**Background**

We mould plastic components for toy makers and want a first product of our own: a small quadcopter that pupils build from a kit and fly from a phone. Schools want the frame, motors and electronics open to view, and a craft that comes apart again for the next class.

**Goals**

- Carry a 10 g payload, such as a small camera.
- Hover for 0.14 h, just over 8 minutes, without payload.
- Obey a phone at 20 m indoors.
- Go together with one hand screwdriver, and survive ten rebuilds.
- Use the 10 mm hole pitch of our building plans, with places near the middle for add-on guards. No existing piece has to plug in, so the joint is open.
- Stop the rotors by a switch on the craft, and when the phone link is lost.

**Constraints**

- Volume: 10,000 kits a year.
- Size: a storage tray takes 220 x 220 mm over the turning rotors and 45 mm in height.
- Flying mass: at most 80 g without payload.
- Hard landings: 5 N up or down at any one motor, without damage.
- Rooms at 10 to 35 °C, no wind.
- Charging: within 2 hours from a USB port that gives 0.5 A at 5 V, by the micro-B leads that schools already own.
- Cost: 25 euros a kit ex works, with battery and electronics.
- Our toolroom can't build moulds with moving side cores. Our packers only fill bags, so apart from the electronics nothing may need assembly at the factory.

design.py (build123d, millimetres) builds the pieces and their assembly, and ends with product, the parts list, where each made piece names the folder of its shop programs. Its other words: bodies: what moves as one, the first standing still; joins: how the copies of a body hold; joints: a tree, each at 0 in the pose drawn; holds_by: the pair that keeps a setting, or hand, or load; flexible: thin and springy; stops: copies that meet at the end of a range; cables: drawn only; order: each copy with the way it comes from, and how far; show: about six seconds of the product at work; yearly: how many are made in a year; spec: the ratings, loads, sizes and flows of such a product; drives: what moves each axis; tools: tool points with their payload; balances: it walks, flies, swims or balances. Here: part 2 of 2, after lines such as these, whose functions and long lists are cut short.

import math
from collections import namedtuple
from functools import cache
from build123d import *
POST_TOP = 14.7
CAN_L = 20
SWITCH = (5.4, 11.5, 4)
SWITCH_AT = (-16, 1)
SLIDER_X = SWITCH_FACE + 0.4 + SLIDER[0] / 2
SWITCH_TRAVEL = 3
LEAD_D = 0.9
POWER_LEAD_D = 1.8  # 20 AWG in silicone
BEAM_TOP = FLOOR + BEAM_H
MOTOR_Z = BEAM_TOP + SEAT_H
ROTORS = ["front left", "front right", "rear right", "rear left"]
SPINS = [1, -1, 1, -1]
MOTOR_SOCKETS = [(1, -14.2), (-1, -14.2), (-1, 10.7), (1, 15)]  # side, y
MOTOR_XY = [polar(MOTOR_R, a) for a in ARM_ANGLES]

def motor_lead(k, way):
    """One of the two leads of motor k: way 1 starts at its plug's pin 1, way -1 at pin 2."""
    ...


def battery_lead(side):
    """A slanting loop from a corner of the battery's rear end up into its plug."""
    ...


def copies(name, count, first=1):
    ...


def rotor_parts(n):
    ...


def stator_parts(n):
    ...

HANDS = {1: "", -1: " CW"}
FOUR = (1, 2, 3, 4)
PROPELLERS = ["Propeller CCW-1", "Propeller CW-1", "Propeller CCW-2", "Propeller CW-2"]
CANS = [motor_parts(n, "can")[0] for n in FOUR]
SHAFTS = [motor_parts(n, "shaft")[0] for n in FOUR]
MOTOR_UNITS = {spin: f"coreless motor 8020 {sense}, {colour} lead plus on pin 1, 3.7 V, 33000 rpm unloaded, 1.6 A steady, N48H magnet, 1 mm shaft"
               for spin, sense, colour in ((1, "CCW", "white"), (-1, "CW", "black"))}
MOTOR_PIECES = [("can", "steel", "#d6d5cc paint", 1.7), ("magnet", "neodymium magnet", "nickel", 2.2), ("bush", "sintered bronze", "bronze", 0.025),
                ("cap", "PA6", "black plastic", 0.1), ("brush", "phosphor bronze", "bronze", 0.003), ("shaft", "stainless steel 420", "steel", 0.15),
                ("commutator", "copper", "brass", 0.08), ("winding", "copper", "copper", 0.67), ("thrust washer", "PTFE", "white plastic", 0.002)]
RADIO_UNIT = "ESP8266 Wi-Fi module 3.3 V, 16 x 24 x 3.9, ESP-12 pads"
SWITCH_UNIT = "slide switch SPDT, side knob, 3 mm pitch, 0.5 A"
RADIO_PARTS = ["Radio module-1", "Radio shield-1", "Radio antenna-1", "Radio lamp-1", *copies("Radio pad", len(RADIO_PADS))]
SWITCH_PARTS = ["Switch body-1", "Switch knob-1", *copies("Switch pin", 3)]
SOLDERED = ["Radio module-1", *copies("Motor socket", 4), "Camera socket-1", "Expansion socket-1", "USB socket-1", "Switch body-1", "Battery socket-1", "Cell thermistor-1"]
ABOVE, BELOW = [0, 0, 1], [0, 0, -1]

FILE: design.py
product = {
    "name": "Build-it-yourself quadcopter kit",
    "yearly": 10000,
    "pieces": {
        "Hub": {"folder": "hub", "material": "ABS", "finish": "#b4b2ac plastic"},
        "Beam": {"folder": "beam", "material": "ABS", "finish": "#4fa3e0 plastic"},
        "Board post": {"folder": "board_post", "material": "PA6", "finish": "#b4b2ac plastic"},
        "Motor holder": {"folder": "motor_holder", "material": "PA6", "finish": "#6a6964 plastic"},
        "Propeller CCW": {"folder": "propeller_ccw", "material": "PP", "finish": "#636260 plastic"},
        "Propeller CW": {"folder": "propeller_cw", "material": "PP", "finish": "#636260 plastic"},
        "Flight board": {"folder": "flight_board", "material": "FR4", "finish": "#444346 plastic"},
        "Board screw": {"bought": "TAPPING 2.2x9.5"},
        **{f"Motor {part}{hand}": {"bought": MOTOR_UNITS[spin], "material": material, "finish": finish, "grams": grams}
           for spin, hand in HANDS.items() for part, material, finish, grams in MOTOR_PIECES},
        "Battery": {"bought": "lithium polymer battery 802540, 3.7 V 600 mAh, 25C, 2C charge, with 12 A protection circuit and 20 AWG leads", "finish": "#b0aea6 plastic", "grams": 16},
        "Cell thermistor": {"bought": "film thermistor NTC 10k, Semitec 103JT-025", "material": "PET", "finish": "#c9a24a plastic", "grams": 0.04, "flexible": True},
        "Battery plug": {"bought": "BT2.0 battery plug, 1 mm contacts, keyed, 9 A steady, 15 A in bursts", "material": "PA6", "finish": "white plastic", "grams": 0.2},
        "Battery socket": {"bought": "BT2.0 battery socket, 1 mm pins, keyed, 9 A steady, 15 A in bursts", "material": "PA6", "finish": "white plastic", "grams": 0.3},
        "Radio module": {"bought": RADIO_UNIT, "material": "FR4", "finish": "#27507f plastic", "grams": 1.0},
        "Radio shield": {"bought": RADIO_UNIT, "material": "nickel silver", "finish": "#d0d0cc paint", "grams": 0.5},
        "Radio antenna": {"bought": RADIO_UNIT, "material": "copper", "finish": "#e6e2c0 paint", "grams": 0.007},
        "Radio lamp": {"bought": RADIO_UNIT, "material": "PC", "finish": "white plastic", "grams": 0.001},
        "Radio pad": {"bought": RADIO_UNIT, "material": "copper", "finish": "#e6e2c0 paint", "grams": 0.002},
        "Motor socket": {"bought": "Molex PicoBlade 53048-0210 socket, 2.5 A", "material": "PA6", "finish": "#ecebdc plastic", "grams": 0.08},
        "Motor plug": {"bought": "Molex PicoBlade 51021-0200 plug, 2.5 A", "material": "PA6", "finish": "#ecebdc plastic", "grams": 0.04},
        "Camera socket": {"bought": "Molex PicoBlade 53398-0471 socket", "material": "PA6", "finish": "#ecebdc plastic", "grams": 0.15},
        "Expansion socket": {"bought": "side-entry socket, 6 poles at 1.25 mm", "material": "PA6", "finish": "#d8d7cc plastic", "grams": 0.25},
        "USB socket": {"bought": "USB micro-B socket Molex 47346-0001", "material": "stainless steel 304", "finish": "steel", "grams": 0.25},
        "Switch body": {"bought": SWITCH_UNIT, "material": "PA6", "finish": "#2a2a28 plastic", "grams": 0.5},
        "Switch pin": {"bought": SWITCH_UNIT, "material": "brass C260", "finish": "gold", "grams": 0.01},
        "Switch knob": {"bought": SWITCH_UNIT, "material": "PA6", "finish": "black plastic", "grams": 0.05},
    },
    "bodies": {
        "frame": ["Hub-1"],
        **{f"{name} rotor": [*rotor_parts(n), propeller] for n, name, propeller in zip(FOUR, ROTORS, PROPELLERS)},
        "switch knob": ["Switch knob-1"],
    },
    "joins": [
        # A barb holds each holder, and each beam until its post is screwed down; crush ribs keep them from rocking and turning
        *([f"Beam-{n}", "Hub-1", "snap"] for n in FOUR),
        *([f"Motor holder-{n}", f"Beam-{n}", "snap"] for n in FOUR),
        *([can, f"Motor holder-{n}", "press"] for n, can in zip(FOUR, CANS)),
        *([propeller, shaft, "press"] for propeller, shaft in zip(PROPELLERS, SHAFTS)),
        *([part, "Flight board-1", "solder"] for part in SOLDERED),
        # The plugs are held by their friction locks and contacts, and pull out by hand
        *([f"Motor plug-{n}", f"Motor socket-{n}", "press"] for n in FOUR),
        ["Battery plug-1", "Battery socket-1", "press"],
        ["Battery-1", "Hub-1", "snap"],
    ],
    "joints": [
        *({"name": name, "type": "hinge", "on": "frame", "moves": f"{name} rotor", "at": [*xy, MOTOR_Z + CAN_L], "axis": ABOVE} for name, xy in zip(ROTORS, MOTOR_XY)),
        # The knob is held by a detent inside the switch, which is not drawn
        {"name": "power", "type": "slide", "on": "frame", "moves": "switch knob", "at": [SWITCH_AT[0] + SLIDER_X, SWITCH_AT[1], POST_TOP - SWITCH[2] / 2],
         "axis": [0, 1, 0], "range": [-SWITCH_TRAVEL, 0], "holds_by": ["Switch knob-1", "Switch body-1"]},
    ],
    "stops": [{"joint": "power", "at": at, "between": ["Switch knob-1", "Switch body-1"]} for at in (-SWITCH_TRAVEL, 0)],
    # Direct drive, 1.05 mN m an ampere, 0.93 ohm with leads and transistor. Hovering takes 1.4 mN m at 10900 rpm; flat out on 3.7 V a rotor takes 2.3 mN m at 14200 rpm and lifts 30 g
    "drives": [{"joint": name, "by": [can, shaft], "rated": 0.0016, "peak": 0.0024, "speed": 85000, "brake": False} for name, can, shaft in zip(ROTORS, CANS, SHAFTS)],
    "tools": [{"on": "Hub-1", "at": [0, 0, 0], "payload_kg": 0.01}],
    "balances": True,
    # Rails
    #   VBAT, 3.7 V, 4 A hovering and 10 A in bursts: battery, whose protection trips at 12 A, red and black lead (20 AWG), socket J5, a plane of the board.
    #   +3V3, 0.4 A at most: low-drop regulator U3, fed from VBAT. U1 eases the throttle before the cell sags under 3.1 V, so the radio keeps 3 V.
    #   VSW: VBAT through the slide switch SW1, which enables U3, feeds the camera socket and carries no motor current.
    #   VBUS, 5 V, 0.45 A: USB socket J6, charger U6, VBAT. It enables U3 too, so that U1 shows the charge on D7 and D5.
    #   U1 holds the radio off by its enable pin (PA8) while the cell charges or VSW is off, so that U6 feeds little but the cell.
    #   The film thermistor R16 lies on the cell and stops the charge outside 0 to 50 C.
    # Loads and inputs
    #   Motors 1 to 4, 1.4 A each hovering and 2.4 A flat out: VBAT, sockets J1 to J4, white and black lead, low-side transistors Q1 to Q4 (5 A) on timers 2 and 3 of U1.
    #   VBAT is on pin 1 of all four sockets. Motors 1 and 3 are the CCW kind, with the white lead there; 2 and 4 the CW kind, with the black one.
    #   A blocked motor would draw 4 A: U1 reads each shunt, R17 to R20, by its amplifier, U7 to U10, holds the motor to 2.4 A by the duty, and cuts one that stays there for 0.2 s at low duty.
    #   Inertial sensor U4 and barometer U5: +3V3, I2C of U1. Radio U2: +3V3, serial port 1 of U1. Battery voltage: a divider from VSW on PA2.
    #   Stop: SW1 takes +3V3 away, and the gate resistors shut all four transistors; on USB, U1 keeps them shut while VSW is off. There are no brakes or encoders.
    "cables": [
        *({"d": LEAD_D, "finish": finish, "through": motor_lead(k, way)} for k, spin in enumerate(SPINS) for way, finish in ((spin, "white plastic"), (-spin, "black plastic"))),
        *({"d": POWER_LEAD_D, "finish": finish, "through": battery_lead(side)} for side, finish in ((1, "red rubber"), (-1, "black rubber"))),
    ],
    "order": [
        {"put": ["Hub-1"]},
        {"put": copies("Beam", 4), "from": ABOVE, "travel": 20},
        {"put": copies("Board post", 4), "from": ABOVE, "travel": 10},
        *(step for n in FOUR for step in (
            {"group": f"motor pod {n}", "steps": [{"put": [f"Motor holder-{n}"]}, {"put": [*stator_parts(n), *rotor_parts(n)], "from": ABOVE, "travel": 15}]},
            {"put": [f"@motor pod {n}"], "from": ABOVE, "travel": 12})),
        {"group": "controller", "steps": [
            {"put": ["Flight board-1"]},
            {"put": RADIO_PARTS, "from": ABOVE, "travel": 10},
            {"put": [*copies("Motor socket", 4), "Camera socket-1"], "from": ABOVE, "travel": 10},
            {"put": ["Expansion socket-1", "USB socket-1", "Battery socket-1", "Cell thermistor-1"], "from": BELOW, "travel": 10},
            {"put": SWITCH_PARTS, "from": BELOW, "travel": 10}]},
        {"put": ["@controller"], "from": ABOVE, "travel": 35},
        {"put": copies("Board screw", 4), "from": ABOVE, "travel": 12},
        *({"put": [f"Motor plug-{n}"], "from": [side, 0, 0], "travel": 8} for n, (side, _) in zip(FOUR, MOTOR_SOCKETS)),
        {"put": ["Battery-1"], "from": [0, 1, 0], "travel": 45},  # over the rear tongue, which a finger presses down
        {"put": PROPELLERS, "from": ABOVE, "travel": 10},
        {"put": ["Battery plug-1"], "from": [0, 1, 0], "travel": 5},  # last, so that no rotor can start under a pupil's hands
    ],
    "show": [
        {"move": {"power": -SWITCH_TRAVEL}, "seconds": 0.4},
        {"move": {"power": 0}, "seconds": 0.4},
        {"light": True, "seconds": 0.3},
        {"move": {name: spin * 360 for name, spin in zip(ROTORS, SPINS)}, "seconds": 1.2},
        {"move": {name: spin * 2160 for name, spin in zip(ROTORS, SPINS)}, "seconds": 2.2, "steady": True},
        {"move": {name: spin * 3600 + 360 for name, spin in zip(ROTORS, SPINS)}, "seconds": 1.7, "steady": True},
    ],
    "spec": {"grams": 65, "volts": 3.7, "watts": 14.5, "run_hours": 0.14, "size": [200, None, 41],
             "loads": [*({"on": can, "newtons": 0.31, "way": ABOVE} for can in CANS), {"on": "Beam-1", "newtons": 5, "way": BELOW, "at": [*MOTOR_XY[0], BEAM_TOP]}]},
}
